**Four-wheel mobile robot base with payload enclosure**

**Who and why**
- For university labs and small integrators, who bolt on their own sensors and drive indoors and on campus ground.
- We sell 300 a year, direct and through robotics dealers. Customers service it themselves with hand tools.

**Load and motion**
- Payload 68 kg, its centre up to 100 mm above its seat. Up to 15 kg of it may ride on the lid.
- At least 3 m/s on the level; climbs a 1-in-8 ramp fully laden.
- Turns round in an 800 mm corridor.
- Does not tip when braking on that ramp.
- One hour at 1.4 m/s on short grass, laden.

**Size**
- At most 600 long, 550 wide and 480 mm high; at most 28 kg without payload, for a two-person lift.
- At least 90 mm clear under the body.

**Power and safety**
- 36 V battery, peak draw 1,330 W.
- Emergency stop to ISO 13850, reachable from above. On the level it stops within 4 m from full speed. The computer stays on, and only a deliberate reset restarts the drive.

**Must fit**
- The customer's computer: 117 × 112 × 51 mm, VESA 75 holes, 19 V, 25 W, USB.
- Payloads fixed by M5 screws anywhere along the base, without drilling.
- Hand opening into the enclosure of at least 170 × 270 mm, without tools.

**Environment**
- IP54, −10 to 40 °C, wet grass, gravel and kerbs.

**Cost**
- Parts and assembly under €3,200, tooling spread over five years.

**Our shop and suppliers**
- In house: assembly, CNC milling and turning, sawing, drilling, 3D printing, electronics bench.
- Regular suppliers: welding, sheet metal, plastics moulding, vacuum forming, foundries, extrusion, gear cutting, rubber, circuit boards, plating and painting.

---

## What the brief loads the robot with

The pieces add up to an estimated 25.3 kg, which is also the figure in the specification. Laden, that is 93.3 kg, or 229 N a wheel. For kerbs I take three times that, 690 N.

- **Ramp:** 1 in 8 with 3% rolling drag needs 93.3 × 9.81 × 0.154 = 141 N. On a 127 mm wheel radius that is 4.5 N m a wheel.
- **Tipping:** with 15 kg of the payload on the lid, the common centre lies about 330 mm up. Braking at 2 m/s² down the ramp asks for 0.204 + 0.124 = 0.33 of g; half the wheelbase over that height gives 135 / 330 = 0.41.

## Turning round in 800 mm

| Layout | At the brief's limits | Verdict |
|---|---|---|
| Two driven wheels, castors | Castors carry part of the load, so grip is lost on a wet ramp, and they dig into gravel | Out |
| Four steered wheels | At 45° a 254 × 83 wheel is 238 wide; in 550 that leaves 74 mm for the body | Out |
| Four fixed wheels, sides at different speeds | 473 × 524 over the tyres, so it turns in a 706 mm circle | Chosen |

Fixed wheels scrub when they turn. With a grip of 0.8 each tyre resists with 183 N. The part that the drive must supply is 183 × 135 / 237 = 104 N, or 13.2 N m. A longer wheelbase raises that, so I set the axles 270 apart, which leaves 16 mm between the tyres. The track is 390.

There is no suspension: the tyres at 2 bar and some twist in the frame take up the ground.

## Motors in the wheels

Four inboard gearmotors of about 150 mm would meet in pairs across the floor. They would fill it at both axle lines and push battery and controllers up, toward the tipping limit. Gearless hub motors leave the floor free and need no gearbox or chain.

| Per wheel | Needed | Available |
|---|---|---|
| Ramp, continuous | 4.5 N m | 6 N m at 10 A |
| Turn on the spot, laden | 13.2 N m | 14 N m at 23 A, for a short time |
| 2 m/s² near full speed | 5.9 + 0.9 = 6.8 N m | over 8 N m, set by the battery current |
| Speed | 3 m/s | 270 rpm = 3.6 m/s, which the controllers limit to 3 |

The stator has 27 teeth and is 124 across. Thirty magnets turn round it with a 0.5 mm gap. A thermistor on the Hall board limits long turns. Each controller channel is good for 50 A.

The wheel runs on a 6203 and a 6202 bearing, 55.5 mm apart at their middles. In a spot turn the side force of 151 N at the ground gives 19 N m, or 345 N at each bearing. With the weight added this stays under 0.5 kN, against a static rating of over 3.5 kN.

## Holding a wheel from one side

The axle is a fixed, hollow C45 shaft, because the motor leads leave through it. It lies in an aluminium saddle under a clamp plate. Its weakest section is at the saddle's face, where the flat ends: 690 N × 66 mm / 308 mm³ = 148 MPa, about half of C45's yield of at least 305.

The plate bears on the flat, 0.2 mm clear of the saddle. Even with 3 kN in each of its four M6 screws, the axle would need 12 kN × 4.65 mm = 56 N m to rock. The motor gives 14. But that preload takes the 5 mm plate to its yield, 6 kN × 9.35 mm / 158 mm³ = 354 MPa, so the plate must be thicker.

## A steel frame in a plastic skin

Tub, deck and enclosure have about 0.75 m² of skin. In 1.5 mm steel that weighs 8.8 kg, against 2.6 kg in 3 mm PC-ABS. Even if a steel body replaced the 2 kg frame, the robot would pass 28 kg.

A welded aluminium box would be light enough, but each one must be welded tight and then straightened for the axles. The cost aim decides: five moulds, at an assumed €60,000 together, are €40 a robot over 1,500 robots, and the tub comes out without a seam.

The frame is two cross members and two side rails, bent from sheet and bolted, so it needs no welding fixture. Two pilots under each saddle, 24 mm apart in reamed holes, set the toe.

Payload goes from the rails down four posts to the cross members, metal on metal. Between the posts a cross member bends with 690 N × 115 mm = 79 N m. At its window that is about 110 MPa in S355.

From 20 to −10 °C the tub shrinks about 0.3 mm more at each end than the steel. The frame therefore stands 1.5 mm clear of the end walls on rubber pads, and its outer floor screws pass through slots.

## Fixing payloads, and reaching the inside

Rows of threaded holes would give fixed positions only. Two 20 × 20 slot-6 extrusions, 344 long and sunk flush in the deck, take M5 slot nuts along their length. Above each post the rail has an 11 mm screw hole, where a 12 mm nut would keep only 0.5 mm at each end. So besides its three nuts for the enclosure each rail carries four that are 24 long, held by springs; all go in from its end before it is sunk in the deck. The enclosure bolts to the same slots, so it can come off for a large payload; the stop switch on its lid must then be mounted elsewhere, on a bracket that is not in the model yet.

A lip alone would let splashes through the enclosure's seam. The lower wall therefore ends 1 mm below its screw pillars and carries a foam gasket, which the pillars keep from being crushed. A second gasket lies in a groove under the floor, round the rails and all openings. The seam screws sit on bonded seals, latch and stop plate are bedded in sealant, and the lid's screws go in with thread sealant.

The lid is 5 mm aluminium with two rows of M5 holes. It bears on a raised seat inside its gasket, so a load does not crush the foam. Two friction hinges give 6.4 N m; the lid needs about 2.2 to stay open, and a webbing strap ends its swing at 110°.

## Pieces, materials and processes

| Pieces | Material | Process, and what it asks |
|---|---|---|
| Tub, bumpers, deck, enclosure shells | PC-ABS | Moulded: 3 mm walls, draft, thin ribs; side holes of tub and bumpers drilled in a jig |
| Cross members, side rails | S355, 3 and 2 mm | Laser, bent, pilot holes reamed, zinc |
| Battery tray, straps, equipment tray | Aluminium 5052 | Laser; bent where needed |
| Rotor shell, motor cover, stator carrier | Aluminium A356 | Gravity die cast; fits turned |
| Axle | C45 | Turned, milled, ground, blackened |
| Back iron | S235 | Turned from tube, zinc |
| Saddles | Aluminium 6061 | Milled, bore reamed |
| Clamp plates | S355 | Laser, zinc |
| Payload rails, posts | Aluminium 6063, 6061 | Extrusion and hexagon bar, sawn and machined |
| Lid | Aluminium 6061 | Milled, anodised |
| Stop plate; latch keeper | ABS; stainless 304 | Routed; laser |
| Gaskets, pads | Foam | Die cut |
| Power and Hall boards | FR4 | Etched, assembled |

Tyres, stators, magnets, bearings, battery, controllers, converter, hinges, latch and switches are bought.

## Power, stopping and leads

The battery is 36 V, 10.4 Ah, or 374 Wh. Grass at 10% drag takes 92 N × 1.4 m/s = 128 W. At an assumed 60% efficiency, with the computer, that is about 240 W. Each controller's battery current is limited to 17 A; with 3 A for the rest the battery gives 37 A, or 1,330 W.

The controllers limit the speed to 3 m/s, and the stop button makes them brake at 2 m/s²: 3² / 4 = 2.3 m. Two relays in series then cut the drive. The converter is fed separately, so the computer stays on, and only the reset button closes the relays again.

Each motor's two leads run through its axle to the controller on the same cross member. Power, USB and stop leads rise through one gland in the deck.

## Building it and getting back in

1. Build the four wheels complete. Screw the bumpers to the tub.
2. Bolt up the frame, lower it into the tub and add the battery tray.
3. Push each wheel's plugs and axle through its grommet, and clamp the axle.
4. Fit controllers, battery and power board.
5. Screw the deck to the posts, then fit enclosure, computer and lid.

For service, four M6 screws are reached through the open lid. The deck then lifts with the enclosure on it, as far as the 200 mm of spare lead under it allow, and a wheel comes out whole after its four clamp screws and two plugs.

## Check against the brief

| Target | Verdict |
|---|---|
| 68 kg, 15 kg on the lid | Met by calculation for axle and frame under upright loads; payload rails, lid, enclosure and sideways blows on kerbs to be tested; **missed** with the lid open, as its hinges do not hold it up with 15 kg on it |
| 3 m/s | Met: 3, the limit set in the controllers; the motors could reach 3.6 |
| 1-in-8 ramp | Met: 4.5 of 6 N m |
| 800 mm corridor | Met in size: 706; laden, 14 N m turn it only up to a grip of about 0.85, so to be tested on dry floors; if these grip harder, tread or motors must change |
| No tipping when braking on the ramp | Met while the controllers brake: 0.33 of 0.41 g, if the payload is centred lengthwise to within about 35 mm; braking after a loss of power to be tested |
| One hour on grass | To be tested; about 1.5 h expected |
| 600 × 550 × 480 | Met: 524 × 473 × 426 |
| 28 kg | To be weighed: an estimated 25.3 without the changes named here, which may add 2.7 at most |
| 90 mm clearance | Met: 102, about 99 laden |
| 36 V, 1,330 W | Met at the nominal 36 V, with 37 A; a full battery's 42 V would make that 1,554 W, so the controllers must limit power too |
| Stop within 4 m | Met by calculation while the controllers brake: 2.3; **missed** if they fail to, as the relays cut the drive only after 2 s, or 6 m, which the brakes below must prevent |
| ISO 13850, reset, computer stays on | Planned in the circuit, with the switch on top of the lid; the power board's relays are still to be drawn and the circuit's performance level, at least c, worked out; the dark grey stop plate must become yellow; then to be tested |
| Computer fit and supply | Met: 71 mm free between it and the lid, VESA 75, 19 V at 5 A, USB |
| M5 anywhere along the base | Partly met: with the enclosure off, anywhere over the middle 320 mm of the 344 mm rails, as the eight long nuts bridge the screw holes above the posts; with it on, only through its floor windows, about 21 to 142 mm either side of the middle, as its floor and its six nuts take the rest; any nuts beyond these must be of a drop-in kind, long enough to bridge those holes; the buyer must be asked whether this reach will do |
| 170 × 270 opening | Met: 196 × 308 between strap lug, keeper and rim |
| IP54 | Base and enclosure to be tested; the enclosure's two gaskets are 1.5 mm thick in 1 mm of room, so squeezed by 0.5 / 1.5 = a third, but between its screws the floor can give, and there the test must show that they still seal |
| −10 to 40 °C | To be tested; the computer warms the enclosure by about 16 K, so to 56 °C on the hottest day, and must be rated for that or cooled |
| Wet grass, gravel, kerbs | To be tested, once the buyer has named the height of kerb |
| Service with hand tools | Wheels, battery and boards come out so; for a new tyre the motor cover must come off, and a tool that then holds the stator against the magnets' pull has to be designed |
| €3,200 | Not costed: parts, assembly, moulds and casting dies must be priced before release, with brakes and stay; moulded skins, bolted sheet frame and gearless drive serve it |

Two weak spots can hurt someone and must change:
- There is no holding brake. Stopped and laden, the robot creeps down a 5° slope at an estimated 1 m/s, so it must be chocked, with two wheel chocks, which must come in its box but are not among the pieces yet. The wheels need spring-applied brakes, set at once by a loss of power and by the stop button, which must cut the drive in the same moment. With full speed limited to 3 m/s, one brake force will do: over 96 × 9.81 × 0.124 = 117 N to hold the laden robot, 96 kg with these changes, on the ramp, which also stops it within 4 m on the level (96 × 3² / 8 = 108 N), but under 31.3 × 9.81 × 135 / 250 = 166 N, which tips it with only 6 kg aboard, on the lid, and the centre about 250 mm up. That is 3.7 to 5.3 N m a wheel; where such a brake fits has still to be worked out.
- The hinges do not hold up a lid that carries much over 2 kg. A self-locking stay must hold it at any angle with the full 15 kg, and leave the hand opening free. With the load's centre 100 mm above the lid that is about 31 N m, against the hinges' 6.4; the stay's kind and place have still to be worked out.

Still open:
- Laden turns on the spot run at over twice the motors' continuous torque, so they must be short. How long the motors can stand them has to be measured, and the buyer asked if that is enough.

To the buyer: the model that follows does not yet have the brakes, the lid stay, the thicker clamp plates or the other changes named above. All of them hold up its release.

design.py (build123d, millimetres) builds the pieces and their assembly, and ends with product, the parts list, where each made piece names the folder of its shop programs. Its other words: bodies: what moves as one, the first standing still; joins: how the copies of a body hold; joints: a tree, each at 0 in the pose drawn; stops: copies that meet at the end of a range; rolls: how it runs on the floor; cables: drawn only; order: each copy with the way it comes from, and how far; show: about six seconds of the product at work; along: threaded on before the wire is fixed; slings: cloth or cord fast to two bodies; carries: the load of its use; yearly: how many are made in a year; spec: the ratings, loads, sizes and flows of such a product; drives: what moves each axis; tools: tool points with their payload. Part 1 of 3:

FILE: design.py
from copy import deepcopy
from math import atan2, cos, degrees, hypot, pi, radians, sin, tan

from build123d import *
from build123d.topology.shape_core import SkipClean


UP = (Align.CENTER, Align.CENTER, Align.MIN)
DOWN = (Align.CENTER, Align.CENTER, Align.MAX)

# Running gear
TYRE_R = 127
TRACK = 390
WHEELBASE = 270
AXLE_Y = WHEELBASE / 2

# Mouldings
WALL = 3
RIB = 1.8
DRAFT = 1
BOSS_DRAFT = 0.6
CORNER_R = WALL / 2  # where two walls meet inside
GATE_WELL_D, GATE_WELL_DEPTH = 8, 0.8  # a sprue's stub lies sunk in it
INSERT_D, INSERT_L, INSERT_HOLE = 5, 6, 7  # M4 heat-set insert
BOSS_D = 9.6
PRESS, SLIP, LEAD_IN = 0.08, 0.02, 0.6
FOAM_T, FOAM_SET = 3, 2  # gaskets and pads, free and squeezed
THIN_T, THIN_SET = 1.5, 1  # the gaskets in the enclosure's seam and under its floor
CLEAR = {3: 3.4, 4: 4.5, 5: 5.5, 6: 6.6}  # ISO 273 clearance holes

# Tub
DECK_Z, TUB_Z = 248, 102
TUB_H = DECK_Z - WALL - FOAM_SET - TUB_Z
TUB_W, TUB_L, TUB_R = 140, 183, 4  # half sizes at the floor, corner radius
SIDE_DRAFT = 3.5
GROMMET_HOLE = 22
POCKET_SCREW_X, POCKET_SCREW_Z = 40, 153
PANEL_X, RESET_X, PANEL_Z = 62, -28, 183  # power button, charge socket and reset button in the rear pocket
BUTTON_D, CHARGE_D, RESET_D = 19, 12, 12
SERVICE_LEAD_Z, SERVICE_LEAD_D = 228, 14  # the lead's plug passes this hole, and a slit grommet closes it
FLOOR_RIBS_X, FLOOR_RIBS_Y, FLOOR_RIB_H = (-70, 0, 70), (-100, -30, 30, 100), 4
WALL_RIBS_Y, WALL_RIB_X = (-100, -30, 30, 100), 135

# Bumper
BUMPER_TOP = (131.5, 225)  # half width of the face, and its distance from the middle
BUMPER_CHIN = (142, 220.5, 134)
BUMPER_HEEL_Z, BUMPER_EDGE, FACET_Y = 106, 2.8, 189
POCKET_Z, POCKET_W, POCKET_R = 204, 99, 9
POCKET_SPLAY, POCKET_DRAFT = 5, 6
BUMPER_SCREWS = [(x, z) for x in (-122, 122) for z in (165, 225)]
PORT_Z, PORT_W, PORT_H, PORT_SCREW_X, PORT_BOSS = 239, 10, 4, 12, 8
VENT_D, VENT_Y, VENT_Z = 3.5, 209, 240

# Frame
SHEET, MEMBER_T = 2, 3
RAIL_Z = 111
RAIL_IN, RAIL_OUT, RAIL_L, RAIL_H = 88, 134, 175, 36
RAIL_ARCH_W, RAIL_ARCH_H, RAIL_ARCH_R = 20, 26, 8  # for each axle, cut through the bend
RAIL_WINDOW, RAIL_SLOT, RAIL_SLOT_PITCH, RAIL_SLOT_Z = (26, 96, 8), (62, 15), 74, 20
MEMBER_Z = RAIL_Z + SHEET
FRAME_TOP = MEMBER_Z + MEMBER_T
MEMBER_W, MEMBER_IN, MEMBER_H, MEMBER_TAB_W, MEMBER_TAB_H, MEMBER_LEG_W = 129, 88, 22, 50, 50, 112
MEMBER_WINDOW, MEMBER_NOTCH_W = (140, 50, 14), 30
MEMBER_RELIEF_R = 8  # where the outer leg's ends run into the web
MEMBER_GAP, POCKET_PAD_T = 1.5, 2  # the tub's scatter and shrinkage in frost go into a rubber pad at each pocket screw
TRAY_W, TRAY_L, TRAY_R, TRAY_WINDOW, TRAY_TAB_W, TRAY_TAB_H = 108, 86, 5, (60, 50, 8), 50, 20
FRAME_SCREWS, FRAME_SLOT = [(100, 165), (100, 62)], 7  # the outer ones pass through slots
SADDLE_X, SADDLE_L, SADDLE_W, SADDLE_H = 110, 38, 42, 17.3
SADDLE_PITCH, SADDLE_SPAN = 11, 28
PILOT_D, PILOT_X, PILOT_L = 8, 12, SHEET + MEMBER_T - 0.5  # two under each saddle, in reamed holes of cross member and side rail
CLAMP_T = 5
CLINCH_HOLE = {4: 5.4, 5: 6.4}
STANDOFF_D, STANDOFF_H, SEAL_T = 4.2, 8, 1

# Payload rails, sunk in the deck; the slot is the 20 series' slot 6
TSLOT, TSLOT_L, TSLOT_X = 20, 344, 80
TSLOT_MOUTH, TSLOT_LIP, TSLOT_W, TSLOT_FLOOR, TSLOT_DEPTH = 6.2, 1.8, 11, 6, 6.4
TSLOT_WALL, TSLOT_FOOT, TSLOT_ACCESS, TSLOT_CHAMFER = 1.6, 3, 11, 1
POST_Y, POST_AF, POST_H, POST_THREAD = 108, 16, DECK_Z - TSLOT - FRAME_TOP, 15  # their top screws lie under the lid's opening
POSTS = [(x, y) for x in (-TSLOT_X, TSLOT_X) for y in (-POST_Y, POST_Y)]

# Battery and electrics
BATTERY, PAD_L = (224, 76, 70), 170
STRAP_X, STRAP_W, STRAP_FOOT, STRAP_SCREW_Y, STRAP_POST_Y = 75, 20, 62, 53, 27
STRAP_IN, STRAP_H = BATTERY[1] / 2 + 1, BATTERY[2] + 2 * FOAM_SET
PCB = 1.6
BOARD_L, BOARD_W = 200, 96
BOARD_Z = FRAME_TOP + STRAP_H + STANDOFF_H
XT90_PORT = (BOARD_L / 2, 0, -90)  # J1: its mouth at the edge, and its turn
XT60_PORTS = {"J2": (-46, -BOARD_W / 2, 180), "J3": (-46, BOARD_W / 2, 0)}
VH_PORTS = {"J4": (-22, -25), "J5": (22, 22), "J6": (10, 22), "J7": (24, -22), "J8": (34, 22), "J9": (12, -22)}
XT_PINS, VH_PIN = {"XT60": (3.6, -16.4, 2.7), "XT90": (5.45, -24.6, 3.8)}, 1.98  # each socket has two pins, one on either side; their holes
BLADE_FUSES, BLADE_FUSE_PEG = {"F1": (62, -1.25), "F4": (-26, -14), "F5": (-26, 11.5)}, (-6.4, 1.25)
RELAYS = {"K1": (-6, 0), "K2": (26, 0)}
CONTROLLER, CONTROLLER_HOLES = (78, 72), (70, 64)
CONVERTER_Y, CONVERTER_HOLES = -66, 72
ADAPTER_Y, ADAPTER_HOLES = 68, 44

# Deck
DECK_GASKET_W, DECK_LIP_GAP = 3, 0.75
DECK_RIB_H, DECK_PLAY = 7, 0.3
TROUGH_WALL, TROUGH_PLAY, POST_PLAY = 2.4, 0.5, 0.6
TROUGH_R, TROUGH_STOP_D, TROUGH_STOP_H = 2, 2, 6  # a stop at each end keeps the rail's sawn edge off the rounded corner
SHELL_SCREWS = [(x, y) for x in (-TSLOT_X, TSLOT_X) for y in (-160, 0, 160)]
SHELL_WASHER_T = 1.2
PAYLOAD_NUT_L = 24  # it bridges the screw holes above the posts
PAYLOAD_NUTS = [(x, y) for x in (-TSLOT_X, TSLOT_X) for y in (-60, -30, 30, 60)]
FOOT_SEAL, FOOT_SEAL_W = (131, 181.5), 4  # half sizes of the gasket under the enclosure, which runs round the rails
GLAND_AT, GLAND_D = (-42, 118), 20
DECK_GATE, LOWER_GATE = (0, -26), (0, 0)  # the deck's stub stands in a window of the lower shell's floor, and that shell's in a dimple of the deck
GATE_RELIEF = 0.5  # in each end of the deck, for the mark of the bumper's gate

# Enclosure: half width, half length and the corner facet's width (it is twice as long)
FOOT, SEAM, CROWN = (149, 223, 17), (151.5, 228, 16), (139, 193, 14)
LOWER_H, UPPER_H = 100, 50
SEAM_Z = DECK_Z + LOWER_H
TOP_Z = SEAM_Z + UPPER_H
SEAM_SCREWS = [(0, -217), (0, 217), (-138.5, 0), (138.5, 0), *[(x, y) for x in (-134, 134) for y in (-202, 202)]]
COUNTERBORE_D, COUNTERBORE_FLOOR = 9.2, 4  # room for a bonded seal under each head
RECESS_Y, RECESS_W, RECESS_LOW, RECESS_HIGH = -197, 52.5, 38.5, 65  # its back wall
RECESS_SIDE, RECESS_FLOOR, RECESS_ROOF = 47.5, 48, 33.5  # flare, degrees
FLOOR_WINDOW, FLOOR_WINDOW_PITCH = (200, 130, 25), 166
LIP_GAP, LIP_T, LIP_H = 0.25, 1.5, 2.5
SPACERS, SPACER_BOSS_H, SPACER_H = (224, 120), 9, 12
EQUIPMENT_TRAY, VESA = (240, 150), 75
COMPUTER = (117, 112, 51)

# Lid
LID_W, LID_L, LID_R, LID_T, LID_GAP, LID_CHAMFER = 231, 338, 44, 5, 1, 0.4
LID_ROWS, LID_PITCH, LID_HOLES, HOLE_CHAMFER = 155, 24.3, 12, 0.3
LEDGE_W, LID_GASKET_W, LID_SEAT_W = 12, 6, 2.6  # the lid bears on a raised seat inside its gasket
LEDGE_DEPTH = LID_T + FOAM_SET
HINGE_X, HINGE_Y, HINGE_RISE, HINGE_L, HINGE_PITCH, HINGE_REACH = 44, 169.5, 6, 38, 17.5, 17.5
HINGE_LEAF, LID_OPEN = 3, 110
UPPER_GATE = (HINGE_X, HINGE_Y + 9)  # under a hinge's leaf
WEBBING_W, WEBBING_T, WEBBING_BEND, WEBBING_Y = 15, 1, 5, 1.5 * LID_PITCH  # the strap that ends the lid's swing
LUG_X, LUG_DEPTH, LUG_RIBS = 97, 16, 8
HINGE_SCREWS_X = [s * HINGE_X + e * HINGE_PITCH / 2 for s in (-1, 1) for e in (-1, 1)]
LATCH_Y, LATCH_FLANGE, LATCH_FLANGE_T, LATCH_CUP, LATCH_PLAY = -107, 61, 2, 52, 0.5
SPINDLE_Y, RING_PIVOT = -13.5, 3
CAM_DROP, CAM_T, CAM_REACH, CAM_W, SPINDLE_FLATS = 20, 4, 42, 20, 4.6
CAM_RAMP, CAM_RAMP_ANGLE = 1.6, 20
KEEPER_Y, KEEPER_SCREW_X, KEEPER_W, KEEPER_EDGE, KEEPER_T = -181, 20, 58, -150, 3
STOP_Y = (LID_HOLES / 2 - 1) * LID_PITCH
STOP_PLATE, STOP_PLATE_T, STOP_PLATE_R = (174, 37), 6, 8
STOP_BULGE, STOP_BULGE_R, STOP_BLEND_R = 34.5, 45, 40
STOP_HOLE, STOP_CLEAR, STOP_TRAVEL = 22.3, 32, 3  # IEC 60947-5-1 panel hole

# Tyre; the wheel's z runs outward from the tyre's middle plane
TREAD_R, TREAD_H, SHOULDER_ANGLE, SHOULDER_R = 46, 3.5, 58, 12
TREAD_REPEATS, TREAD_PHASE, TYRE_WALL, BEAD_W = 16, 9, 3, 7  # wall and bead
BEAD_STRETCH, BEAD_PINCH = 0.4, 0.4  # the wired beads on their 6 inch seat, and against its flanges
CROWN_SEAM_W, CROWN_SEAM_H = 0.8, 0.6
TUBE_WALL, VALVE_R, VALVE_Z, VALVE_STEM, VALVE_CAP = 0.9, 73.5, -7, 4.8, (7.7, 12)  # Schrader 8V1
VALVE_NOTCH, VALVE_HOLE = 5.6, 8.5  # in the rotor shell and in its cover
SIPE_W, SIPE_DEPTH, FLANK, BLOCK_R, TREAD_END_R = 1.4, 1.1, 18, 2, 96
# Corners: degrees across the crown, and millimetres round the tyre
CENTRE_BLOCK = [(-14.5, 2), (-10, -17.5), (0, -18.5), (10, -17.5), (14.5, 2), (0, 0)]
INNER_BLOCK = [(6, 22), (4.5, 9.5), (22.5, 12), (25, 26.5)]
OUTER_BLOCK = [(34.5, 26.5), (32, 13.5), (110, 21), (110, 30.5)]
SHOULDER_BLOCK = [(24, 3.5), (22, -14), (110, -9), (110, 4.5)]
CENTRE_SIPES = [[(-7, -1), (-4, -13)], [(7, -1), (4, -13)]]
INNER_SIPE, OUTER_SIPE = [(18.5, 22.5), (12, 14)], [(47, 26), (39, 17.5)]
GRIP_PAD, GRIP_PAD_DEPTH = [(46, 8), (38, -4), (33, -16), (130, -18), (130, 14)], 0.8
GRIP_GROOVES, GRIP_PITCH, GRIP_W, GRIP_DEPTH, GRIP_ANGLE = 10, 2.8, 1.2, 0.6, -40

# Hub motor
SEAT_R, FLANGE_R, RIM_W, FLANGE_T, FLANGE_LIP = 76, 84, 23, 3, 8
DRUM_BORE, IRON_BORE, MAGNET_BORE, STATOR_D, STATOR_BORE = 136, 130, 125, 124, 88
WELL_R, WELL_FROM, WELL_TO = 71, -11, 15
FLANGE_EDGE_R, WELL_EDGE_R = 2, 1  # the tyre bends over the flanges, and the tube into the well
STACK_FROM, STACK_TO = -8, 14
TEETH, TOOTH_W, YOKE_R, TIP_R, COIL_HEAD = 27, 5.6, 48, 59.5, 5.5
MAGNETS, MAGNET_ARC = 30, 11.95  # they fill the ring, and so space themselves
COVER_SCREWS, COVER_SCREW_R, COVER_THREAD, SPIGOT_H = 6, 72, 8.5, 6
ORING_BORE, ORING_CORD, ORING_GROOVE_D, ORING_GROOVE_W, ORING_LAND = 133, 1.5, 133.7, 2, 2
INNER_BEARING, INNER_BEARING_Z = (17, 40, 12), -38  # 6203-2RS
OUTER_BEARING, OUTER_BEARING_Z = (15, 35, 11), 18  # 6202-2RS
BEARING_GRIP = 0.02  # N7; retaining compound holds the outer rings once the hub is over 70 C
INNER_SEAT_R, OUTER_SEAT_R = (INNER_BEARING[1] - BEARING_GRIP) / 2, (OUTER_BEARING[1] - BEARING_GRIP) / 2
BORE_CLIP_GROOVE, BORE_CLIP_T, BORE_CLIP_W, BORE_CLIP_LAND = 42.5, 1.75, 1.85, 2.15  # DIN 472 40 x 1.75
AXLE_D, AXLE_BORE, AXLE_FLAT, COLLAR_D, CARRIER_BORE, NECK_D = 16, 9.5, 6.5, 23, 20, 19
FLAT_Z, FLAT_L, AXLE_CHAMFER = SADDLE_X - TRACK / 2, SADDLE_L + 0.4, 0.45
AXLE_END, JOURNAL_FROM = FLAT_Z - SADDLE_L / 2 - 4, -43
CIRCLIP_GROOVE, CIRCLIP_T, WAVE_T = 16.2, 1, 1  # DIN 471 17 x 1
PHASE_LEAD, HALL_LEAD = (5.2, 1.5), (3.2, -2.9)  # diameter, and place in the axle's bore: three FEP cores 2.1 across in a glass sleeve, and six of 0.9 in a sheath
LEAD_SLOT_Z, LEAD_SLOT_L, LEAD_SLOT_W, POTTING_L = -17, 16, 7, 10
KEY, KEY_L, KEY_DEPTH, HUB_KEYWAY = 6, 16, 3.5, 12.8  # DIN 6885 A 6 x 6
STACK_MID = (STACK_FROM + STACK_TO) / 2
HALL_R, HALL_STEP, HALL_LEG_PITCH = 60.9, 3 * 360 / TEETH, 1.27
HALL_BOARD_IN, HALL_BOARD_OUT, HALL_BOARD_ARC = 46, 63, 100
HALL_BOARD_Z = STACK_FROM - COIL_HEAD


def slope(angle):
    return tan(radians(angle))


def tub_side(z):
    """Half width of the tub's outside at a height above the ground."""
    return TUB_W + (z - TUB_Z) * slope(SIDE_DRAFT)


def tub_end(z):
    """Half length of the tub's outside at a height above the ground."""
    return TUB_L + (z - TUB_Z) * slope(DRAFT)


def mirrored(points):
    """Each point in all four quadrants."""
    return [(sx * x, sy * y) for x, y in points for sx in (-1, 1) for sy in (-1, 1)]


def polar(radius, angle):
    return radius * cos(radians(angle)), radius * sin(radians(angle))


def half_section(points, rounded=None):
    """A turned piece's section from (radius, z) corners; rounded gives some corners a radius."""
    with BuildSketch(Plane.XZ) as section:
        Polygon(*points, align=None)
        for corner, radius in (rounded or {}).items():
            fillet(section.vertices().sort_by_distance(points[corner])[0], radius)
    return section.sketch


def bent_section(plane, points, thickness=SHEET):
    """The section of sheet that is bent on a radius of one thickness, along the corners of its middle line."""
    with BuildSketch(plane) as section:
        with BuildLine():
            FilletPolyline(*points, radius=1.5 * thickness)
        trace(line_width=thickness)
    return section.sketch


def boss(diameter, height):
    """A drafted boss that stands on the current places; diameter is at its free end."""
    root = diameter / 2 + abs(height) * slope(BOSS_DRAFT)
    if height > 0:
        Cone(root, diameter / 2, height, align=UP)
    else:
        Cone(diameter / 2, root, -height, align=DOWN)


def insert_seat(depth):
    """A heat-set insert's seat under the current places, cored on with draft."""
    Cylinder(INSERT_D / 2, INSERT_HOLE + 1, align=DOWN, mode=Mode.SUBTRACT)
    Cone(INSERT_D / 2 - depth * slope(BOSS_DRAFT), INSERT_D / 2, depth, align=DOWN, mode=Mode.SUBTRACT)


def gate_well():
    """The dimple for a sprue's stub, under the current places."""
    Cone(GATE_WELL_D / 2 - GATE_WELL_DEPTH, GATE_WELL_D / 2, GATE_WELL_DEPTH, align=DOWN, mode=Mode.SUBTRACT)


def cored(room, mouth, radius=CORNER_R):
    """A room with its corners rounded, but for those round its mouth, which is the face that lies furthest that way."""
    with BuildPart() as core:
        add(room)
        fillet(core.edges() - core.faces().sort_by(Axis((0, 0, 0), mouth))[-1].edges(), radius)
    return core.part


def roots(builder, z):
    """The edges round what stands on the level face at z."""
    face = builder.faces().filter_by(Axis.Z).sort_by(lambda face: abs(face.center().Z - z))[0]
    return [edge for wire in face.inner_wires() for edge in wire.edges()]


def rib(start, end, root_z, tip_z):
    """A drafted rib between two points of the plan."""
    run = Vector(*end) - Vector(*start)
    root = RIB + abs(tip_z - root_z) * slope(BOSS_DRAFT)
    tip = root - 2 * abs(tip_z - root_z) * slope(BOSS_DRAFT)
    with BuildPart() as web:
        with BuildSketch(Plane((*start, 0), x_dir=Vector(0, 0, 1).cross(run), z_dir=run)):
            Polygon((-root / 2, root_z), (root / 2, root_z), (tip / 2, tip_z), (-tip / 2, tip_z), align=None)
        extrude(amount=run.length, dir=run.normalized())
    return web.part


# ---------------------------------------------------------------- chassis mouldings
def tub_body(inset=0.0, above=0.0):
    """The tub's skin, or what lies inset inside it; z = 0 is its underside."""
    with BuildPart() as body:
        for z in (inset, TUB_H + above):
            with BuildSketch(Plane.XY.offset(z)):
                Rectangle(2 * (tub_side(TUB_Z + z) - inset), 2 * (tub_end(TUB_Z + z) - inset))
        loft(ruled=True)
        fillet(body.edges().group_by(Axis.Z)[:-1][0] + body.edges().group_by(Axis.Z)[1], TUB_R - 0.85 * inset)
    return body.part


def end_wall(side, x, z):
    """The plane on the outside of the front (-1) or rear (1) wall, its z pointing out."""
    return Plane((x, side * tub_end(z), z), x_dir=(1, 0, 0), z_dir=(0, side, -slope(DRAFT)))


def side_wall(side, y, z):
    return Plane((side * tub_side(z), y, z), x_dir=(0, 1, 0), z_dir=(side, 0, -slope(SIDE_DRAFT)))


def tub_holes():
    """Each hole that is drilled after moulding: its plane on the outside, and its diameter."""
    holes = [(side_wall(s, y, TYRE_R), GROMMET_HOLE) for s in (-1, 1) for y in (-AXLE_Y, AXLE_Y)]
    for s in (-1, 1):
        holes += [(end_wall(s, x, POCKET_SCREW_Z), CLEAR[5]) for x in (-POCKET_SCREW_X, POCKET_SCREW_X)]
        holes += [(end_wall(s, x, z), CLEAR[4]) for x, z in BUMPER_SCREWS]
        holes += [(end_wall(s, 0, SERVICE_LEAD_Z), SERVICE_LEAD_D)]
    holes += [(end_wall(1, -PANEL_X, PANEL_Z), BUTTON_D + 0.2), (end_wall(1, PANEL_X, PANEL_Z), CHARGE_D + 0.2), (end_wall(1, RESET_X, PANEL_Z), RESET_D + 0.2)]
    return [(Plane(plane.origin - (0, 0, TUB_Z), plane.x_dir, plane.z_dir), d) for plane, d in holes]


def make_tub(drilled=True):
    boss_top, rib_top = RAIL_Z - TUB_Z, TUB_H - 8
    with BuildPart() as tub:
        add(tub_body())
        add(tub_body(WALL, 1), mode=Mode.SUBTRACT)
        for x in FLOOR_RIBS_X:
            add(rib((x, 1.5 - TUB_L), (x, TUB_L - 1.5), WALL - 1, WALL + FLOOR_RIB_H))
        for y in FLOOR_RIBS_Y:
            add(rib((1.5 - TUB_W, y), (TUB_W - 1.5, y), WALL - 1, WALL + FLOOR_RIB_H))
        with BuildPart():
            for y in WALL_RIBS_Y:
                add(rib((-FOOT[0], y), (FOOT[0], y), WALL + FLOOR_RIB_H - 1, rib_top))
            add(tub_body(WALL / 2), mode=Mode.INTERSECT)
            with BuildSketch():
                Rectangle(2 * WALL_RIB_X, 2 * TUB_L)
            extrude(amount=TUB_H, taper=-2, mode=Mode.SUBTRACT)
        with Locations(*[(x, y, WALL - 1) for x, y in mirrored(FRAME_SCREWS)]):
            boss(BOSS_D, boss_top - WALL + 1)
        with Locations(*[(x, y, boss_top) for x, y in mirrored(FRAME_SCREWS)]):
            Hole(INSERT_D / 2, INSERT_HOLE)
        for plane, diameter in tub_holes() if drilled else []:
            with Locations(plane):
                Cylinder(diameter / 2, 2 * WALL + 1, mode=Mode.SUBTRACT)
    return tub.part


# The bumper is built in the frame of the front wall: z points out of that wall and y runs down it.
BUMPER_FRAME = Plane((0, -tub_end(DECK_Z), DECK_Z), x_dir=(-1, 0, 0), z_dir=(0, -1, -slope(DRAFT)))


def bumper_plane(point, normal):
    local = BUMPER_FRAME.to_local_coords
    return Plane(local(Vector(point)), z_dir=local(Vector(point) + Vector(normal)) - local(Vector(point)))


def bumper_faces():
    """The outward planes of the face, the top, the top edge, the chin, and the right facet and side."""
    top = Vector(BUMPER_TOP[0], -BUMPER_TOP[1], DECK_Z)
    chin = Vector(BUMPER_CHIN[0], -BUMPER_CHIN[1], BUMPER_CHIN[2])
    shoulder = Vector(tub_side(DECK_Z), -FACET_Y, DECK_Z)
    heel = Vector(chin.X, -tub_end(BUMPER_HEEL_Z), BUMPER_HEEL_Z)
    across = Vector(1, 0, 0)
    return [
        bumper_plane(top, (chin - top).cross(across)),
        bumper_plane((0, -tub_end(DECK_Z), DECK_Z - 0.1), (0, -slope(DRAFT + BOSS_DRAFT), 1)),
        bumper_plane(top - (0, 0, BUMPER_EDGE), (0, -1, 1)),
        bumper_plane(chin, (heel - chin).cross(across)),
        bumper_plane(top, (chin - top).cross(shoulder - top)),
        bumper_plane((tub_side(DECK_Z), -tub_end(DECK_Z), DECK_Z), (1, -slope(DRAFT), -slope(SIDE_DRAFT))),
    ]


def other_side(plane):
    at, normal = plane.origin, plane.z_dir
    return Plane((-at.X, at.Y, at.Z), z_dir=(-normal.X, normal.Y, normal.Z))


def bumper_point(x, z, y=None):
    """A point of the front bumper in its own frame; without y, on the tub's wall."""
    return BUMPER_FRAME.to_local_coords(Vector(x, -tub_end(z) if y is None else y, z))


def bumper_body(inset=0.0, behind=0.0):
    depth, drop = BUMPER_TOP[1] - tub_end(DECK_Z), DECK_Z - TUB_Z + 10
    with BuildPart() as body:
        with Locations((0, drop / 2 - 5, -behind)):
            Box(2 * FOOT[0] + 10, drop, depth + behind + 10, align=UP)
        for face in bumper_faces():
            split(bisect_by=face.offset(-inset), keep=Keep.BOTTOM)
        for face in bumper_faces()[-2:]:
            split(bisect_by=other_side(face).offset(-inset), keep=Keep.BOTTOM)
        for z in (-behind - 1, depth + 5):
            roof = DECK_Z - POCKET_Z - inset + (depth - z) * slope(2 * DRAFT)
            half = POCKET_W + inset - (depth - z) * slope(POCKET_DRAFT)
            foot = half + (drop - roof) * slope(POCKET_SPLAY)
            with BuildSketch(Plane.XY.offset(z)) as pocket:
                Polygon((-half, roof), (half, roof), (foot, drop), (-foot, drop), align=None)
                fillet(pocket.vertices().group_by(Axis.Y)[0], POCKET_R + inset)
        loft(ruled=True, mode=Mode.SUBTRACT)
    return body.part


def bumper_face(x, z):
    return bumper_point(x, z, -BUMPER_TOP[1] + (DECK_Z - z) * (BUMPER_TOP[1] - BUMPER_CHIN[1]) / (DECK_Z - BUMPER_CHIN[2]))


PORT_AT = bumper_face(0, PORT_Z)


def vent_holes():
    """A breather in each facet, square to it."""
    facet = bumper_faces()[4]
    vent = Plane(facet.intersect(Axis(bumper_point(0, VENT_Z, -VENT_Y), (1, 0, 0))), z_dir=facet.z_dir)
    return [other_side(vent), vent]


def make_bumper(drilled=True):
    screws = [bumper_point(x, z) for x, z in BUMPER_SCREWS]
    port_seat = PORT_AT.Z - WALL - PORT_BOSS
    port_screws = [(x, PORT_AT.Y + 1) for x in (-PORT_SCREW_X, PORT_SCREW_X)]
    with BuildPart() as bumper:
        add(bumper_body())
        add(cored(bumper_body(WALL, 2), (0, 0, -1)), mode=Mode.SUBTRACT)
        with BuildPart():
            with Locations(*[(p.X, p.Y, PORT_AT.Z) for p in screws]):
                boss(BOSS_D, -PORT_AT.Z)
            with Locations(*[(x, y, PORT_AT.Z) for x, y in port_screws]):
                boss(6, port_seat - PORT_AT.Z)
            add(bumper_body(WALL / 2), mode=Mode.INTERSECT)
        for x, z in BUMPER_SCREWS:
            with Locations(Location(bumper_point(x, z), (180, 0, 0))):
                insert_seat(bumper_face(x, z).Z - WALL + 0.5)
        with Locations(*[(x, y, port_seat) for x, y in port_screws]):
            Cylinder(1.15, PORT_BOSS, align=UP, mode=Mode.SUBTRACT)
        with BuildSketch(Plane.XY.offset(PORT_AT.Z + 1)):
            with Locations((0, PORT_AT.Y)):
                RectangleRounded(PORT_W, PORT_H, 1)
        extrude(amount=-WALL - 2, taper=DRAFT, mode=Mode.SUBTRACT)
        for plane in vent_holes() if drilled else []:
            with Locations(plane):
                Cylinder(VENT_D / 2, 2 * WALL + 1, mode=Mode.SUBTRACT)
    return bumper.part


DECK_W, DECK_L = tub_side(DECK_Z - WALL), tub_end(DECK_Z - WALL) - DECK_PLAY


def troughs(grow=0.0):
    """The room for both rails in the deck, or what lies grow outside it."""
    with BuildPart() as room:
        with BuildSketch(Plane.XY.offset(-TSLOT - grow)):
            with GridLocations(2 * TSLOT_X, 0, 2, 1):
                RectangleRounded(TSLOT + 2 * (TROUGH_PLAY + grow), TSLOT_L + 2 * (CORNER_R + grow), TROUGH_R + grow)
        extrude(amount=TSLOT + grow, taper=-DRAFT)
        fillet(room.edges().group_by(Axis.Z)[0], CORNER_R + grow)
    return room.part


def make_deck():
    """z = 0 is its top. Its lip locates it in the tub, and the posts pass through it to the rails."""
    lip_w, lip_l = DECK_W - DECK_GASKET_W - DECK_LIP_GAP, DECK_L - DECK_GASKET_W - DECK_LIP_GAP
    with BuildPart() as deck:
        with BuildSketch():
            RectangleRounded(2 * DECK_W, 2 * DECK_L, TUB_R)
            with GridLocations(0, 2 * DECK_L, 1, 2):
                SlotOverall(GATE_WELL_D, 2 * GATE_RELIEF, mode=Mode.SUBTRACT)
        extrude(amount=-WALL)
        add(troughs(TROUGH_WALL))
        fillet(roots(deck, -WALL), CORNER_R)
        with BuildPart():
            with BuildSketch(Plane.XY.offset(-WALL)):
                RectangleRounded(2 * lip_w, 2 * lip_l, TUB_R)
            extrude(amount=-DECK_RIB_H, taper=DRAFT)
            with BuildSketch(Plane.XY.offset(-WALL - DECK_RIB_H)):
                RectangleRounded(2 * (lip_w - RIB), 2 * (lip_l - RIB), TUB_R - 1)
            extrude(amount=DECK_RIB_H, taper=DRAFT, mode=Mode.SUBTRACT)
            add(rib((0, 1 - lip_l), (0, lip_l - 1), -WALL, -WALL - DECK_RIB_H))
            for y in (-145, -60, 60, 145):
                add(rib((1 - lip_w, y), (lip_w - 1, y), -WALL, -WALL - DECK_RIB_H))
        add(troughs(), mode=Mode.SUBTRACT)
        with Locations((0, 0, -TSLOT - 1)), GridLocations(2 * TSLOT_X, TSLOT_L + 2 * TROUGH_PLAY + TROUGH_STOP_D, 2, 2):
            boss(TROUGH_STOP_D, TROUGH_STOP_H + 1)
        with BuildSketch(Plane.XY.offset(-TSLOT)):
            with Locations(*POSTS):
                RegularPolygon((POST_AF + POST_PLAY) / 2, 6, major_radius=False, rotation=90)
        extrude(amount=-TROUGH_WALL, mode=Mode.SUBTRACT)
        with Locations(GLAND_AT):
            Hole(GLAND_D / 2 + 0.25, WALL)
        with Locations(LOWER_GATE):
            gate_well()
    return deck.part


def tslot_section():
    """The corners of the rail's outline and of its void; its top is at 0."""
    half, knee = TSLOT / 2, (TSLOT_W - TSLOT_FLOOR) / 2 - TSLOT_DEPTH
    foot = [(half - TSLOT_CHAMFER, -TSLOT), (half, TSLOT_CHAMFER - TSLOT)]
    outline = [*foot, (half, 0), (TSLOT_MOUTH / 2, 0), (TSLOT_MOUTH / 2, -TSLOT_LIP), (TSLOT_W / 2, -TSLOT_LIP), (TSLOT_W / 2, knee), (TSLOT_FLOOR / 2, -TSLOT_DEPTH)]
    mitre = TSLOT_WALL * slope(22.5)
    void = [(half - TSLOT_WALL, TSLOT_FOOT - TSLOT), (half - TSLOT_WALL, knee - mitre), (TSLOT_W / 2 + TSLOT_WALL, knee - mitre), (TSLOT_FLOOR / 2 + mitre, -TSLOT_DEPTH - TSLOT_WALL)]
    return [side + [(-y, z) for y, z in side[::-1]] for side in (outline, void)]


def make_payload_rail():
    """It lies along x. Its screws bear on its floor, under the slot."""
    outline, void = tslot_section()
    with BuildPart() as rail:
        with BuildSketch(Plane.YZ):
            Polygon(*outline, align=None)
            Polygon(*void, align=None, mode=Mode.SUBTRACT)
        extrude(amount=TSLOT_L / 2, both=True)
        with GridLocations(2 * POST_Y, 0, 2, 1):
            CounterBoreHole(CLEAR[6] / 2, TSLOT_ACCESS / 2, TSLOT - TSLOT_FOOT)
    return rail.part


def make_deck_gasket():
    with BuildPart() as gasket:
        with BuildSketch():
            RectangleRounded(2 * DECK_W, 2 * DECK_L, TUB_R)
            RectangleRounded(2 * (DECK_W - DECK_GASKET_W), 2 * (DECK_L - DECK_GASKET_W), 2, mode=Mode.SUBTRACT)
        extrude(amount=FOAM_T)
    return gasket.part


# ---------------------------------------------------------------- enclosure
def octagon(half_w, half_l, facet):
    return mirrored([(half_w - facet, half_l), (half_w, half_l - 2 * facet)])


def faceted(low, high, height, inset=0.0, start=0.0, stop=None, radius=0.0):
    """The body between two octagons, or what lies inset inside its walls, from start to stop; radius rounds its upright corners."""
    stop = height if stop is None else stop
    spans = [(w, l, (2 * (w - f) + l) / hypot(2, 1)) for w, l, f in (low, high)]
    with BuildPart() as body:
        for z in (start, stop):
            w, l, d = [a + (b - a) * z / height - inset * hypot(1, (b - a) / height) for a, b in zip(*spans)]
            facet = w - (d * hypot(2, 1) - l) / 2
            with BuildSketch(Plane.XY.offset(z)):
                Polygon(*sorted(octagon(w, l, facet), key=lambda p: Vector(p).get_signed_angle(Vector(1, 0))), align=None)
        loft(ruled=True)
        if radius:
            fillet(body.edges().group_by(Axis.Z)[1], radius)
    return body.part


def recess(grow=0.0, reach=45):
    """The funnel in the lower shell's front, grown by a wall if asked."""
    with BuildPart() as funnel:
        for run in (-grow, reach):
            half = RECESS_W + run * slope(RECESS_SIDE) + grow / cos(radians(RECESS_SIDE))
            low = RECESS_LOW - run * slope(RECESS_FLOOR) - grow / cos(radians(RECESS_FLOOR))
            high = RECESS_HIGH + run * slope(RECESS_ROOF) + grow / cos(radians(RECESS_ROOF))
            with BuildSketch(Plane.XZ.offset(run - RECESS_Y)):
                Polygon((-half, low), (half, low), (half, high), (-half, high), align=None)
        loft(ruled=True)
    return funnel.part


def recess_pier(grow, start, stop):
    """The drafted pier that carries the funnel, between two heights."""
    with BuildPart() as pier:
        for z in (start, stop):
            out = grow + (RECESS_HIGH - z) * slope(BOSS_DRAFT)
            back, front = RECESS_Y + out, -SEAM[1] - 5
            half = [RECESS_W + (RECESS_Y - y) * slope(RECESS_SIDE) + out / cos(radians(RECESS_SIDE)) for y in (back, front)]
            with BuildSketch(Plane.XY.offset(z)):
                Polygon((-half[1], front), (half[1], front), (half[0], back), (-half[0], back), align=None)
        loft(ruled=True)
    return pier.part


def recess_hollow(wall=WALL):
    """The room under the funnel, which is cored from below."""
    floor = Plane((0, RECESS_Y, RECESS_LOW), z_dir=(0, -slope(RECESS_FLOOR), 1))
    with BuildPart() as hollow:
        add(recess_pier(WALL - wall - 0.3, -1, LOWER_H))
        split(bisect_by=floor.offset(-wall), keep=Keep.BOTTOM)
        split(bisect_by=Plane((0, wall - FOOT[1], 0), z_dir=(0, -1, slope(2 * DRAFT))), keep=Keep.BOTTOM)
    return hollow.part


def toward_wall(x, y, reach):
    """The point that lies reach nearer to the wall from a seam screw."""
    way = Vector(2 * x / abs(x), y / abs(y)) if x and y else Vector(x, y)
    return tuple(Vector(x, y) + way.normalized() * reach)[:2]


PILLAR_CORE = 56  # the seam's pillars are cored from both ends


def seam_band(outer, inner, start, stop):
    """A ring along the lower shell's wall, between two insets and two heights."""
    with BuildPart() as band:
        add(faceted(FOOT, SEAM, LOWER_H, outer, start, stop))
        add(faceted(FOOT, SEAM, LOWER_H, inner, start - 1, stop + 1), mode=Mode.SUBTRACT)
    return band.part


def foot_ring(play=0.0):
    """The plan of the gasket under the lower shell, or of its groove."""
    half_w, half_l = FOOT_SEAL
    with BuildSketch() as ring:
        RectangleRounded(2 * (half_w + play), 2 * (half_l + play), 8 + play)
        RectangleRounded(2 * (half_w - FOOT_SEAL_W - play), 2 * (half_l - FOOT_SEAL_W - play), 8 - FOOT_SEAL_W - play, mode=Mode.SUBTRACT)
    return ring.sketch


def make_seam_gasket():
    """z = 0 is the lower shell's underside."""
    return seam_band(0.3, WALL - 0.2, LOWER_H - THIN_SET, LOWER_H - THIN_SET + THIN_T)


def make_foot_gasket():
    with BuildPart() as gasket:
        extrude(foot_ring(), amount=THIN_T)
    return gasket.part


def make_lower_shell():
    roof = Plane((0, RECESS_Y, RECESS_HIGH), z_dir=(0, slope(RECESS_ROOF), 1))
    with BuildPart() as pier:
        add(recess_pier(WALL - 0.3, 1, LOWER_H))
        split(bisect_by=roof.offset(WALL), keep=Keep.BOTTOM)
    with BuildPart() as room:
        add(faceted(FOOT, SEAM, LOWER_H, WALL, WALL, LOWER_H + 1))
        add(pier.part, mode=Mode.SUBTRACT)
    with BuildPart() as shell:
        add(faceted(FOOT, SEAM, LOWER_H))
        add(cored(room.part, (0, 0, 1)), mode=Mode.SUBTRACT)
        with BuildPart() as inside:
            with Locations(*[(x, y, 1) for x, y in SEAM_SCREWS]):
                boss(BOSS_D, LOWER_H - 1)
            for x, y in SEAM_SCREWS:
                add(rib((x, y), toward_wall(x, y, 15), 1, LOWER_H - LIP_H - 1))
            with Locations(*[(x, y, 1) for x, y in mirrored([(SPACERS[0] / 2, SPACERS[1] / 2)])]):
                boss(BOSS_D, SPACER_BOSS_H - 1)
            add(faceted(FOOT, SEAM, LOWER_H, WALL / 2), mode=Mode.INTERSECT)
        add(cored(recess(), (0, -1, 0)), mode=Mode.SUBTRACT)
        add(cored(recess_hollow(), (0, 0, -1), CORNER_R / 2), mode=Mode.SUBTRACT)  # more would leave a lump in its wedge
        with BuildSketch():
            with GridLocations(0, FLOOR_WINDOW_PITCH, 1, 2):
                RectangleRounded(*FLOOR_WINDOW)
            with Locations(*SHELL_SCREWS):
                Circle(CLEAR[5] / 2)
        extrude(amount=WALL, mode=Mode.SUBTRACT)
        with Locations((*SEAM_SCREWS[0], LOWER_H)):
            insert_seat(LOWER_H - RECESS_HIGH - (RECESS_Y - SEAM_SCREWS[0][1]) * slope(RECESS_ROOF) - WALL)
        with Locations(*[(x, y, LOWER_H) for x, y in SEAM_SCREWS[1:]]):
            insert_seat(LOWER_H - PILLAR_CORE - WALL)
        with Locations(*SEAM_SCREWS[1:]):
            Cone(3.1, 2.5, PILLAR_CORE, align=UP, mode=Mode.SUBTRACT)
        add(seam_band(-1, WALL + 0.5, LOWER_H - THIN_SET, LOWER_H + 1), mode=Mode.SUBTRACT)  # the pillars stand above the wall and set the gasket's squeeze
        extrude(foot_ring(0.2), amount=THIN_SET, mode=Mode.SUBTRACT)
        with Locations(*[(x, y, SPACER_BOSS_H) for x, y in mirrored([(SPACERS[0] / 2, SPACERS[1] / 2)])]):
            Hole(INSERT_D / 2, INSERT_HOLE)
    return shell.part


def lid_outline(z, grow):
    with BuildSketch(Plane.XY.offset(z)) as outline:
        RectangleRounded(LID_W + 2 * grow, LID_L + 2 * grow, LID_R + grow)
    return outline.sketch


def lid_pocket(mouth, grow, floor):
    """A drafted pocket of the lid's outline between two heights, rounded at its floor."""
    with BuildPart() as pocket:
        extrude(lid_outline(mouth, grow), amount=floor - mouth, taper=DRAFT)
        fillet(pocket.edges().group_by(Axis.Z)[0 if floor < mouth else -1], CORNER_R)
    return pocket.part


KEEPER_TOP, KEEPER_RIBS_X = UPPER_H - CAM_DROP + KEEPER_T, (-12, -4, 4, 12)  # above the seam; the keeper bears on these ribs
GUSSETS_Y, GUSSETS_X = range(-140, 141, 40), (-96, -70, -HINGE_X, HINGE_X, 70, 96)


def strap_lug(top, root):
    """A bracket under the right ledge that holds the lid's strap"""
    nose, heel = LUG_X - BOSS_D / 2 - 0.5, LID_W / 2 + LID_GAP - LEDGE_W + 2
    with BuildPart() as lug:
        with BuildSketch(Plane.XY.offset(top + 1)):
            with Locations((0, WEBBING_Y)):
                Polygon((nose, -7), (heel, -15), (heel, 15), (nose, 7), align=None)
        extrude(amount=-WALL - 1, taper=DRAFT)
        with Locations((LUG_X, WEBBING_Y, top - 1)):
            boss(BOSS_D, -INSERT_HOLE - 2)
        for y in (WEBBING_Y - LUG_RIBS / 2, WEBBING_Y + LUG_RIBS / 2):
            add(rib((LUG_X, y), (SEAM[0], y), root, top - LUG_DEPTH))
    return lug.part


def make_upper_shell():
    ledge, ceiling = UPPER_H - LEDGE_DEPTH, UPPER_H - WALL
    hinges = [(x, HINGE_Y + HINGE_REACH) for x in HINGE_SCREWS_X]
    keeper = [(x, KEEPER_Y) for x in (-KEEPER_SCREW_X, KEEPER_SCREW_X)]
    with BuildPart() as shell:
        add(faceted(SEAM, CROWN, UPPER_H))
        add(cored(faceted(SEAM, CROWN, UPPER_H, WALL, -1, ceiling), (0, 0, -1)), mode=Mode.SUBTRACT)
        extrude(lid_outline(ceiling + 1, LID_GAP + WALL), amount=KEEPER_TOP - ceiling - 1, taper=DRAFT)
        fillet(roots(shell, ceiling), CORNER_R)
        add(lid_pocket(KEEPER_TOP, LID_GAP + 0.6, ledge - WALL), mode=Mode.SUBTRACT)
        with BuildPart() as inside:
            with BuildPart():
                for y in GUSSETS_Y:
                    add(rib((-SEAM[0], y), (SEAM[0], y), ceiling + 1, 10))
                for x in GUSSETS_X:
                    add(rib((x, -SEAM[1]), (x, SEAM[1]), ceiling + 1, 10))
                for z, w, l in ((9, SEAM[0] - 9, SEAM[1] - 14), (ledge - WALL - 1, LID_W / 2 - 6, LID_L / 2 - 7), (ceiling + 2, LID_W / 2 - 7, LID_L / 2 - 8)):
                    with BuildSketch(Plane.XY.offset(z)):
                        Rectangle(2 * w, 2 * l)
                loft(ruled=True, mode=Mode.SUBTRACT)
            with Locations(*[Location((x, y, ceiling + 1), degrees(atan2(y, x))) for x, y in SEAM_SCREWS]):
                boss(COUNTERBORE_D + 4, -ceiling - 1)
            with Locations(*[(x, y, ceiling + 1) for x, y in hinges]):
                boss(BOSS_D, -INSERT_HOLE - 2)
            with Locations(*[(x, y, ceiling + 1) for x, y in keeper]):
                boss(BOSS_D, KEEPER_TOP - ceiling - 1)
            for x in KEEPER_RIBS_X:
                add(rib((x, -LID_L / 2 - WALL), (x, LEDGE_W - LID_L / 2 - 1.5), ledge - 1, KEEPER_TOP))
            add(strap_lug(ledge - WALL, ceiling + 1))
            add(faceted(SEAM, CROWN, UPPER_H, WALL / 2), mode=Mode.INTERSECT)
        with BuildPart():
            add(faceted(SEAM, (SEAM[0] + 2, SEAM[1] + 2, SEAM[2] + 0.5), LOWER_H, WALL + LIP_GAP, -LIP_H, 8, CORNER_R - LIP_GAP))
            add(faceted(SEAM, (SEAM[0] - 2, SEAM[1] - 2, SEAM[2] - 0.5), LOWER_H, WALL + LIP_GAP + LIP_T, -LIP_H, 8), mode=Mode.SUBTRACT)
            add(faceted(SEAM, CROWN, UPPER_H, WALL / 2, -LIP_H), mode=Mode.INTERSECT)
        with BuildPart():
            add(faceted(SEAM, CROWN, UPPER_H, WALL / 2, 0, 8))
            add(faceted(SEAM, (SEAM[0] - 2, SEAM[1] - 2, SEAM[2] - 0.5), LOWER_H, WALL + LIP_GAP + LIP_T, 0, 8), mode=Mode.SUBTRACT)
        add(lid_pocket(UPPER_H, LID_GAP, ledge), mode=Mode.SUBTRACT)
        extrude(lid_outline(ledge, LID_GAP - LEDGE_W + LID_SEAT_W), amount=FOAM_SET, taper=DRAFT)
        extrude(lid_outline(ledge - WALL, LID_GAP - LEDGE_W), amount=WALL + FOAM_SET, taper=-DRAFT, mode=Mode.SUBTRACT)
        with Locations(*[(x, y, COUNTERBORE_FLOOR) for x, y in SEAM_SCREWS]):
            Cone(COUNTERBORE_D / 2 - 0.2, COUNTERBORE_D / 2 + 0.3, UPPER_H, align=UP, mode=Mode.SUBTRACT)
            Hole(CLEAR[4] / 2, COUNTERBORE_FLOOR)
        with Locations(*[(x, y, UPPER_H) for x, y in hinges]):
            Hole(INSERT_D / 2, INSERT_HOLE + 1)
        with Locations(*[Location((x, y, KEEPER_TOP), (180, 0, 0)) for x, y in keeper]):
            insert_seat(ceiling - KEEPER_TOP)
        with Locations((LUG_X, WEBBING_Y, ledge - WALL)):
            Hole(INSERT_D / 2, INSERT_HOLE + 1)
        with Locations((*UPPER_GATE, UPPER_H)):
            gate_well()
    return shell.part


def lid_holes():
    return [(x, (k - (LID_HOLES - 1) / 2) * LID_PITCH) for x in (-LID_ROWS / 2, LID_ROWS / 2) for k in range(LID_HOLES)]


def make_lid():
    """z = 0 is its top."""
    with BuildPart() as lid:
        extrude(lid_outline(0, 0), amount=-LID_T)
        with Locations(*lid_holes()):
            CounterSinkHole(2.5, 2.5 + HOLE_CHAMFER, counter_sink_angle=90)  # M5
        with Locations(*[(x, HINGE_Y - HINGE_REACH) for x in HINGE_SCREWS_X]):
            CounterSinkHole(2, 2 + HOLE_CHAMFER, counter_sink_angle=90)  # M4
        with Locations((0, LATCH_Y)):
            CounterBoreHole((LATCH_CUP + LATCH_PLAY) / 2, (LATCH_FLANGE + LATCH_PLAY) / 2, LATCH_FLANGE_T)
        with Locations((0, STOP_Y)):
            Hole(STOP_CLEAR / 2)
        faces = lid.faces().filter_by(Axis.Z).sort_by(Axis.Z)
        chamfer([edge for face in (faces[0], faces[-1]) for edge in face.edges() if edge.length > pi * STOP_CLEAR / 2], LID_CHAMFER)
    return lid.part

def make_lid_gasket():
    with BuildPart() as gasket:
        extrude(lid_outline(0, -1), amount=FOAM_T)
        extrude(lid_outline(0, -1 - LID_GASKET_W), amount=FOAM_T, mode=Mode.SUBTRACT)
    return gasket.part


def make_stop_plate():
    with BuildPart() as plate:
        with BuildSketch() as outline:
            with Locations((0, STOP_BULGE - STOP_BULGE_R)):
                Circle(STOP_BULGE_R)
            with Locations((0, STOP_BULGE_R - STOP_BULGE)):
                Circle(STOP_BULGE_R, mode=Mode.INTERSECT)
            RectangleRounded(*STOP_PLATE, STOP_PLATE_R)
            fillet([v for v in outline.vertices() if 10 < abs(v.X) < STOP_BULGE_R - 2], STOP_BLEND_R)
            Circle(STOP_HOLE / 2, mode=Mode.SUBTRACT)
            with GridLocations(LID_ROWS, LID_PITCH, 2, 2):
                Circle(CLEAR[5] / 2, mode=Mode.SUBTRACT)
        extrude(amount=STOP_PLATE_T)
    return plate.part


def make_latch_keeper():
    """Its origin lies between its screws"""
    reach = KEEPER_EDGE - KEEPER_Y
    with BuildPart() as keeper:
        with BuildSketch() as outline:
            Polygon((-KEEPER_W / 2, -8), (KEEPER_W / 2, -8), (KEEPER_W / 2, 10), (12, reach), (-12, reach), (-KEEPER_W / 2, 10), align=None)
            fillet(outline.vertices(), 4)
            with GridLocations(2 * KEEPER_SCREW_X, 0, 2, 1):
                Circle(CLEAR[4] / 2, mode=Mode.SUBTRACT)
        extrude(amount=KEEPER_T)
    return keeper.part


def make_equipment_tray():
    with BuildPart() as tray:
        with BuildSketch():
            RectangleRounded(*EQUIPMENT_TRAY, 8)
            with GridLocations(*SPACERS, 2, 2):
                Circle(CLEAR[4] / 2, mode=Mode.SUBTRACT)
            with GridLocations(VESA, VESA, 2, 2):
                Circle(CLEAR[4] / 2, mode=Mode.SUBTRACT)
            RectangleRounded(50, 110, 8, mode=Mode.SUBTRACT)
            with GridLocations(170, 20, 2, 6):
                SlotOverall(34, 5, mode=Mode.SUBTRACT)
        extrude(amount=SHEET)
    return tray.part


# ---------------------------------------------------------------- frame
def member_line():
    """Middle line of the rear cross member's section; its outer leg stands clear of the tub's wall."""
    inner, middle = MEMBER_IN + MEMBER_T / 2 - AXLE_Y, MEMBER_T / 2
    outer = [(tub_end(MEMBER_Z + z) - WALL - MEMBER_GAP - MEMBER_T / 2 - AXLE_Y, z) for z in (middle, MEMBER_TAB_H)]
    return [(inner, MEMBER_H), (inner, middle), *outer]


def member_holes():
    """(x, y, diameter) in the web, about the axle's line."""
    holes = [(x, y, CLEAR[6]) for x, y in mirrored([(SADDLE_X, SADDLE_SPAN / 2)])]
    holes += [(x, y, STANDOFF_D) for x, y in mirrored([(CONTROLLER_HOLES[0] / 2, CONTROLLER_HOLES[1] / 2)])]
    return holes + [(x, POST_Y - AXLE_Y, CLEAR[6]) for x in (-TSLOT_X, TSLOT_X)]


MEMBER_PILOTS = [(s * SADDLE_X + e * PILOT_X, 0) for s in (-1, 1) for e in (-1, 1)]
MEMBER_SLOTS = [(s * FRAME_SCREWS[0][0], FRAME_SCREWS[0][1] - AXLE_Y) for s in (-1, 1)]
MEMBER_NOTCH_Y = member_line()[2][0] - 1.5 * MEMBER_T - 1


def member_reliefs():
    """The rounded cuts in the web beside the outer leg's ends."""
    with BuildSketch() as reliefs:
        with Locations((-MEMBER_W, MEMBER_NOTCH_Y), (MEMBER_W, MEMBER_NOTCH_Y)):
            SlotOverall(2 * (MEMBER_W - MEMBER_LEG_W), 2 * MEMBER_RELIEF_R)
    return reliefs.sketch


def make_cross_member():
    with BuildPart() as member:
        extrude(bent_section(Plane.YZ, member_line(), MEMBER_T), amount=MEMBER_W, both=True)
        with BuildSketch(Plane.XZ.offset(-MEMBER_NOTCH_Y)):
            for s in (-1, 1):
                corners = [(MEMBER_LEG_W, -1), (MEMBER_W + 1, -1), (MEMBER_W + 1, MEMBER_TAB_H + 1), (MEMBER_TAB_W, MEMBER_TAB_H + 1), (MEMBER_TAB_W, MEMBER_H), (MEMBER_LEG_W, MEMBER_H)]
                Polygon(*[(s * x, z) for x, z in corners[::s]], align=None)
            with Locations((0, MEMBER_H)):
                Rectangle(2 * MEMBER_NOTCH_W, MEMBER_TAB_H, align=UP[1:])
        extrude(amount=-20, mode=Mode.SUBTRACT)
        with BuildSketch():
            RectangleRounded(*MEMBER_WINDOW)
            add(member_reliefs())
            for x, y, diameter in member_holes():
                with Locations((x, y)):
                    Circle(diameter / 2)
            with Locations(*MEMBER_PILOTS):
                Circle(PILOT_D / 2)
            with Locations(*MEMBER_SLOTS):
                SlotOverall(FRAME_SLOT, CLEAR[4], rotation=90)
        extrude(amount=MEMBER_T, mode=Mode.SUBTRACT)
        for x in (-POCKET_SCREW_X, POCKET_SCREW_X):
            with Locations(Pos(0, -AXLE_Y, -MEMBER_Z) * end_wall(1, x, POCKET_SCREW_Z).location):
                Hole(CLINCH_HOLE[5] / 2, WALL + MEMBER_GAP + MEMBER_T + 1)
    return member.part


def rail_line():
    return [(RAIL_IN - SADDLE_X, SHEET / 2), (RAIL_OUT - SHEET / 2 - SADDLE_X, SHEET / 2), (RAIL_OUT - SHEET / 2 - SADDLE_X, RAIL_H)]


RAIL_PILOTS = mirrored([(PILOT_X, AXLE_Y)])


def rail_openings(pilot=PILOT_D):
    """The holes, slots and window in the right rail's web, about the line of its saddles."""
    outer, inner = ([(x - SADDLE_X, s * y) for s in (-1, 1)] for x, y in FRAME_SCREWS)
    with BuildSketch() as openings:
        RectangleRounded(*RAIL_WINDOW)
        with GridLocations(0, WHEELBASE, 1, 2), GridLocations(0, SADDLE_SPAN, 1, 2):
            Circle(CLEAR[6] / 2)
        with Locations(*RAIL_PILOTS):
            Circle(pilot / 2)
        with Locations(*outer):
            SlotOverall(FRAME_SLOT, CLEAR[4], rotation=90)
        with Locations(*inner):
            Circle(CLEAR[4] / 2)
    return openings.sketch


def make_side_rail():
    with BuildPart() as rail:
        extrude(bent_section(Plane.XZ, rail_line()), amount=RAIL_L, both=True)
        with BuildSketch(Plane.YZ.offset(MEMBER_W - SADDLE_X)):
            with GridLocations(WHEELBASE, 0, 2, 1):
                RectangleRounded(RAIL_ARCH_W, 2 * RAIL_ARCH_H, RAIL_ARCH_R)
            with Locations((0, RAIL_SLOT_Z)), GridLocations(RAIL_SLOT_PITCH, 0, 3, 1):
                SlotOverall(*RAIL_SLOT)
        extrude(amount=RAIL_OUT - MEMBER_W, mode=Mode.SUBTRACT)
        extrude(rail_openings(), amount=SHEET, mode=Mode.SUBTRACT)
    return rail.part


TRAY_NUTS = [*mirrored([(STRAP_X, STRAP_SCREW_Y)]), *[(s * CONVERTER_HOLES / 2, CONVERTER_Y) for s in (-1, 1)]]
ADAPTER_POSTS = [(s * ADAPTER_HOLES / 2, ADAPTER_Y) for s in (-1, 1)]


def tray_line():
    """Middle line through the two tabs that stop the battery sideways."""
    tab = BATTERY[0] / 2 + 1 + MEMBER_T / 2
    return [(-tab, TRAY_TAB_H), (-tab, MEMBER_T / 2), (tab, MEMBER_T / 2), (tab, TRAY_TAB_H)]


def tray_openings():
    with BuildSketch() as openings:
        with GridLocations(TRAY_WINDOW[0] + 10, 0, 3, 1):
            RectangleRounded(*TRAY_WINDOW)
        for places, diameter in ((TRAY_NUTS, CLINCH_HOLE[4]), (ADAPTER_POSTS, STANDOFF_D), (mirrored(FRAME_SCREWS[1:]), CLEAR[4])):
            with Locations(*places):
                Circle(diameter / 2)
    return openings.sketch


def make_battery_tray():
    with BuildPart() as tray:
        with BuildSketch():
            RectangleRounded(2 * TRAY_W, 2 * TRAY_L, TRAY_R)
        extrude(amount=MEMBER_T)
        extrude(bent_section(Plane.XZ, tray_line(), MEMBER_T), amount=TRAY_TAB_W / 2, both=True)
        extrude(tray_openings(), amount=MEMBER_T, mode=Mode.SUBTRACT)
    return tray.part


def strap_line():
    side, low, high = STRAP_IN + SHEET / 2, SHEET / 2, STRAP_H + SHEET / 2
    return [(-STRAP_FOOT, low), (-side, low), (-side, high), (side, high), (side, low), (STRAP_FOOT, low)]


def make_battery_strap():
    with BuildPart() as strap:
        extrude(bent_section(Plane.YZ, strap_line()), amount=STRAP_W / 2, both=True)
        with GridLocations(0, 2 * STRAP_SCREW_Y, 1, 2):
            Hole(CLEAR[4] / 2)
        with GridLocations(0, 2 * STRAP_POST_Y, 1, 2):
            Hole(STANDOFF_D / 2)
    return strap.part


def make_battery_pad():
    with BuildPart() as pad:
        with BuildSketch():
            RectangleRounded(PAD_L, BATTERY[1] - 8, 5)
        extrude(amount=FOAM_T)
    return pad.part


def make_payload_post():
    with BuildPart() as post:
        with BuildSketch():
            RegularPolygon(POST_AF / 2, 6, major_radius=False)
        extrude(amount=POST_H)
        with Locations(Plane.YX, Plane.XY.offset(POST_H)):
            Hole(3, POST_THREAD)  # M6
            Hole(2.5, POST_THREAD + 3)
    return post.part


SADDLE_HOLES = [(k * SADDLE_PITCH, s * SADDLE_SPAN / 2) for k in (-1, 0, 1) for s in (-1, 1)]
SADDLE_BORE_Z = TYRE_R - FRAME_TOP
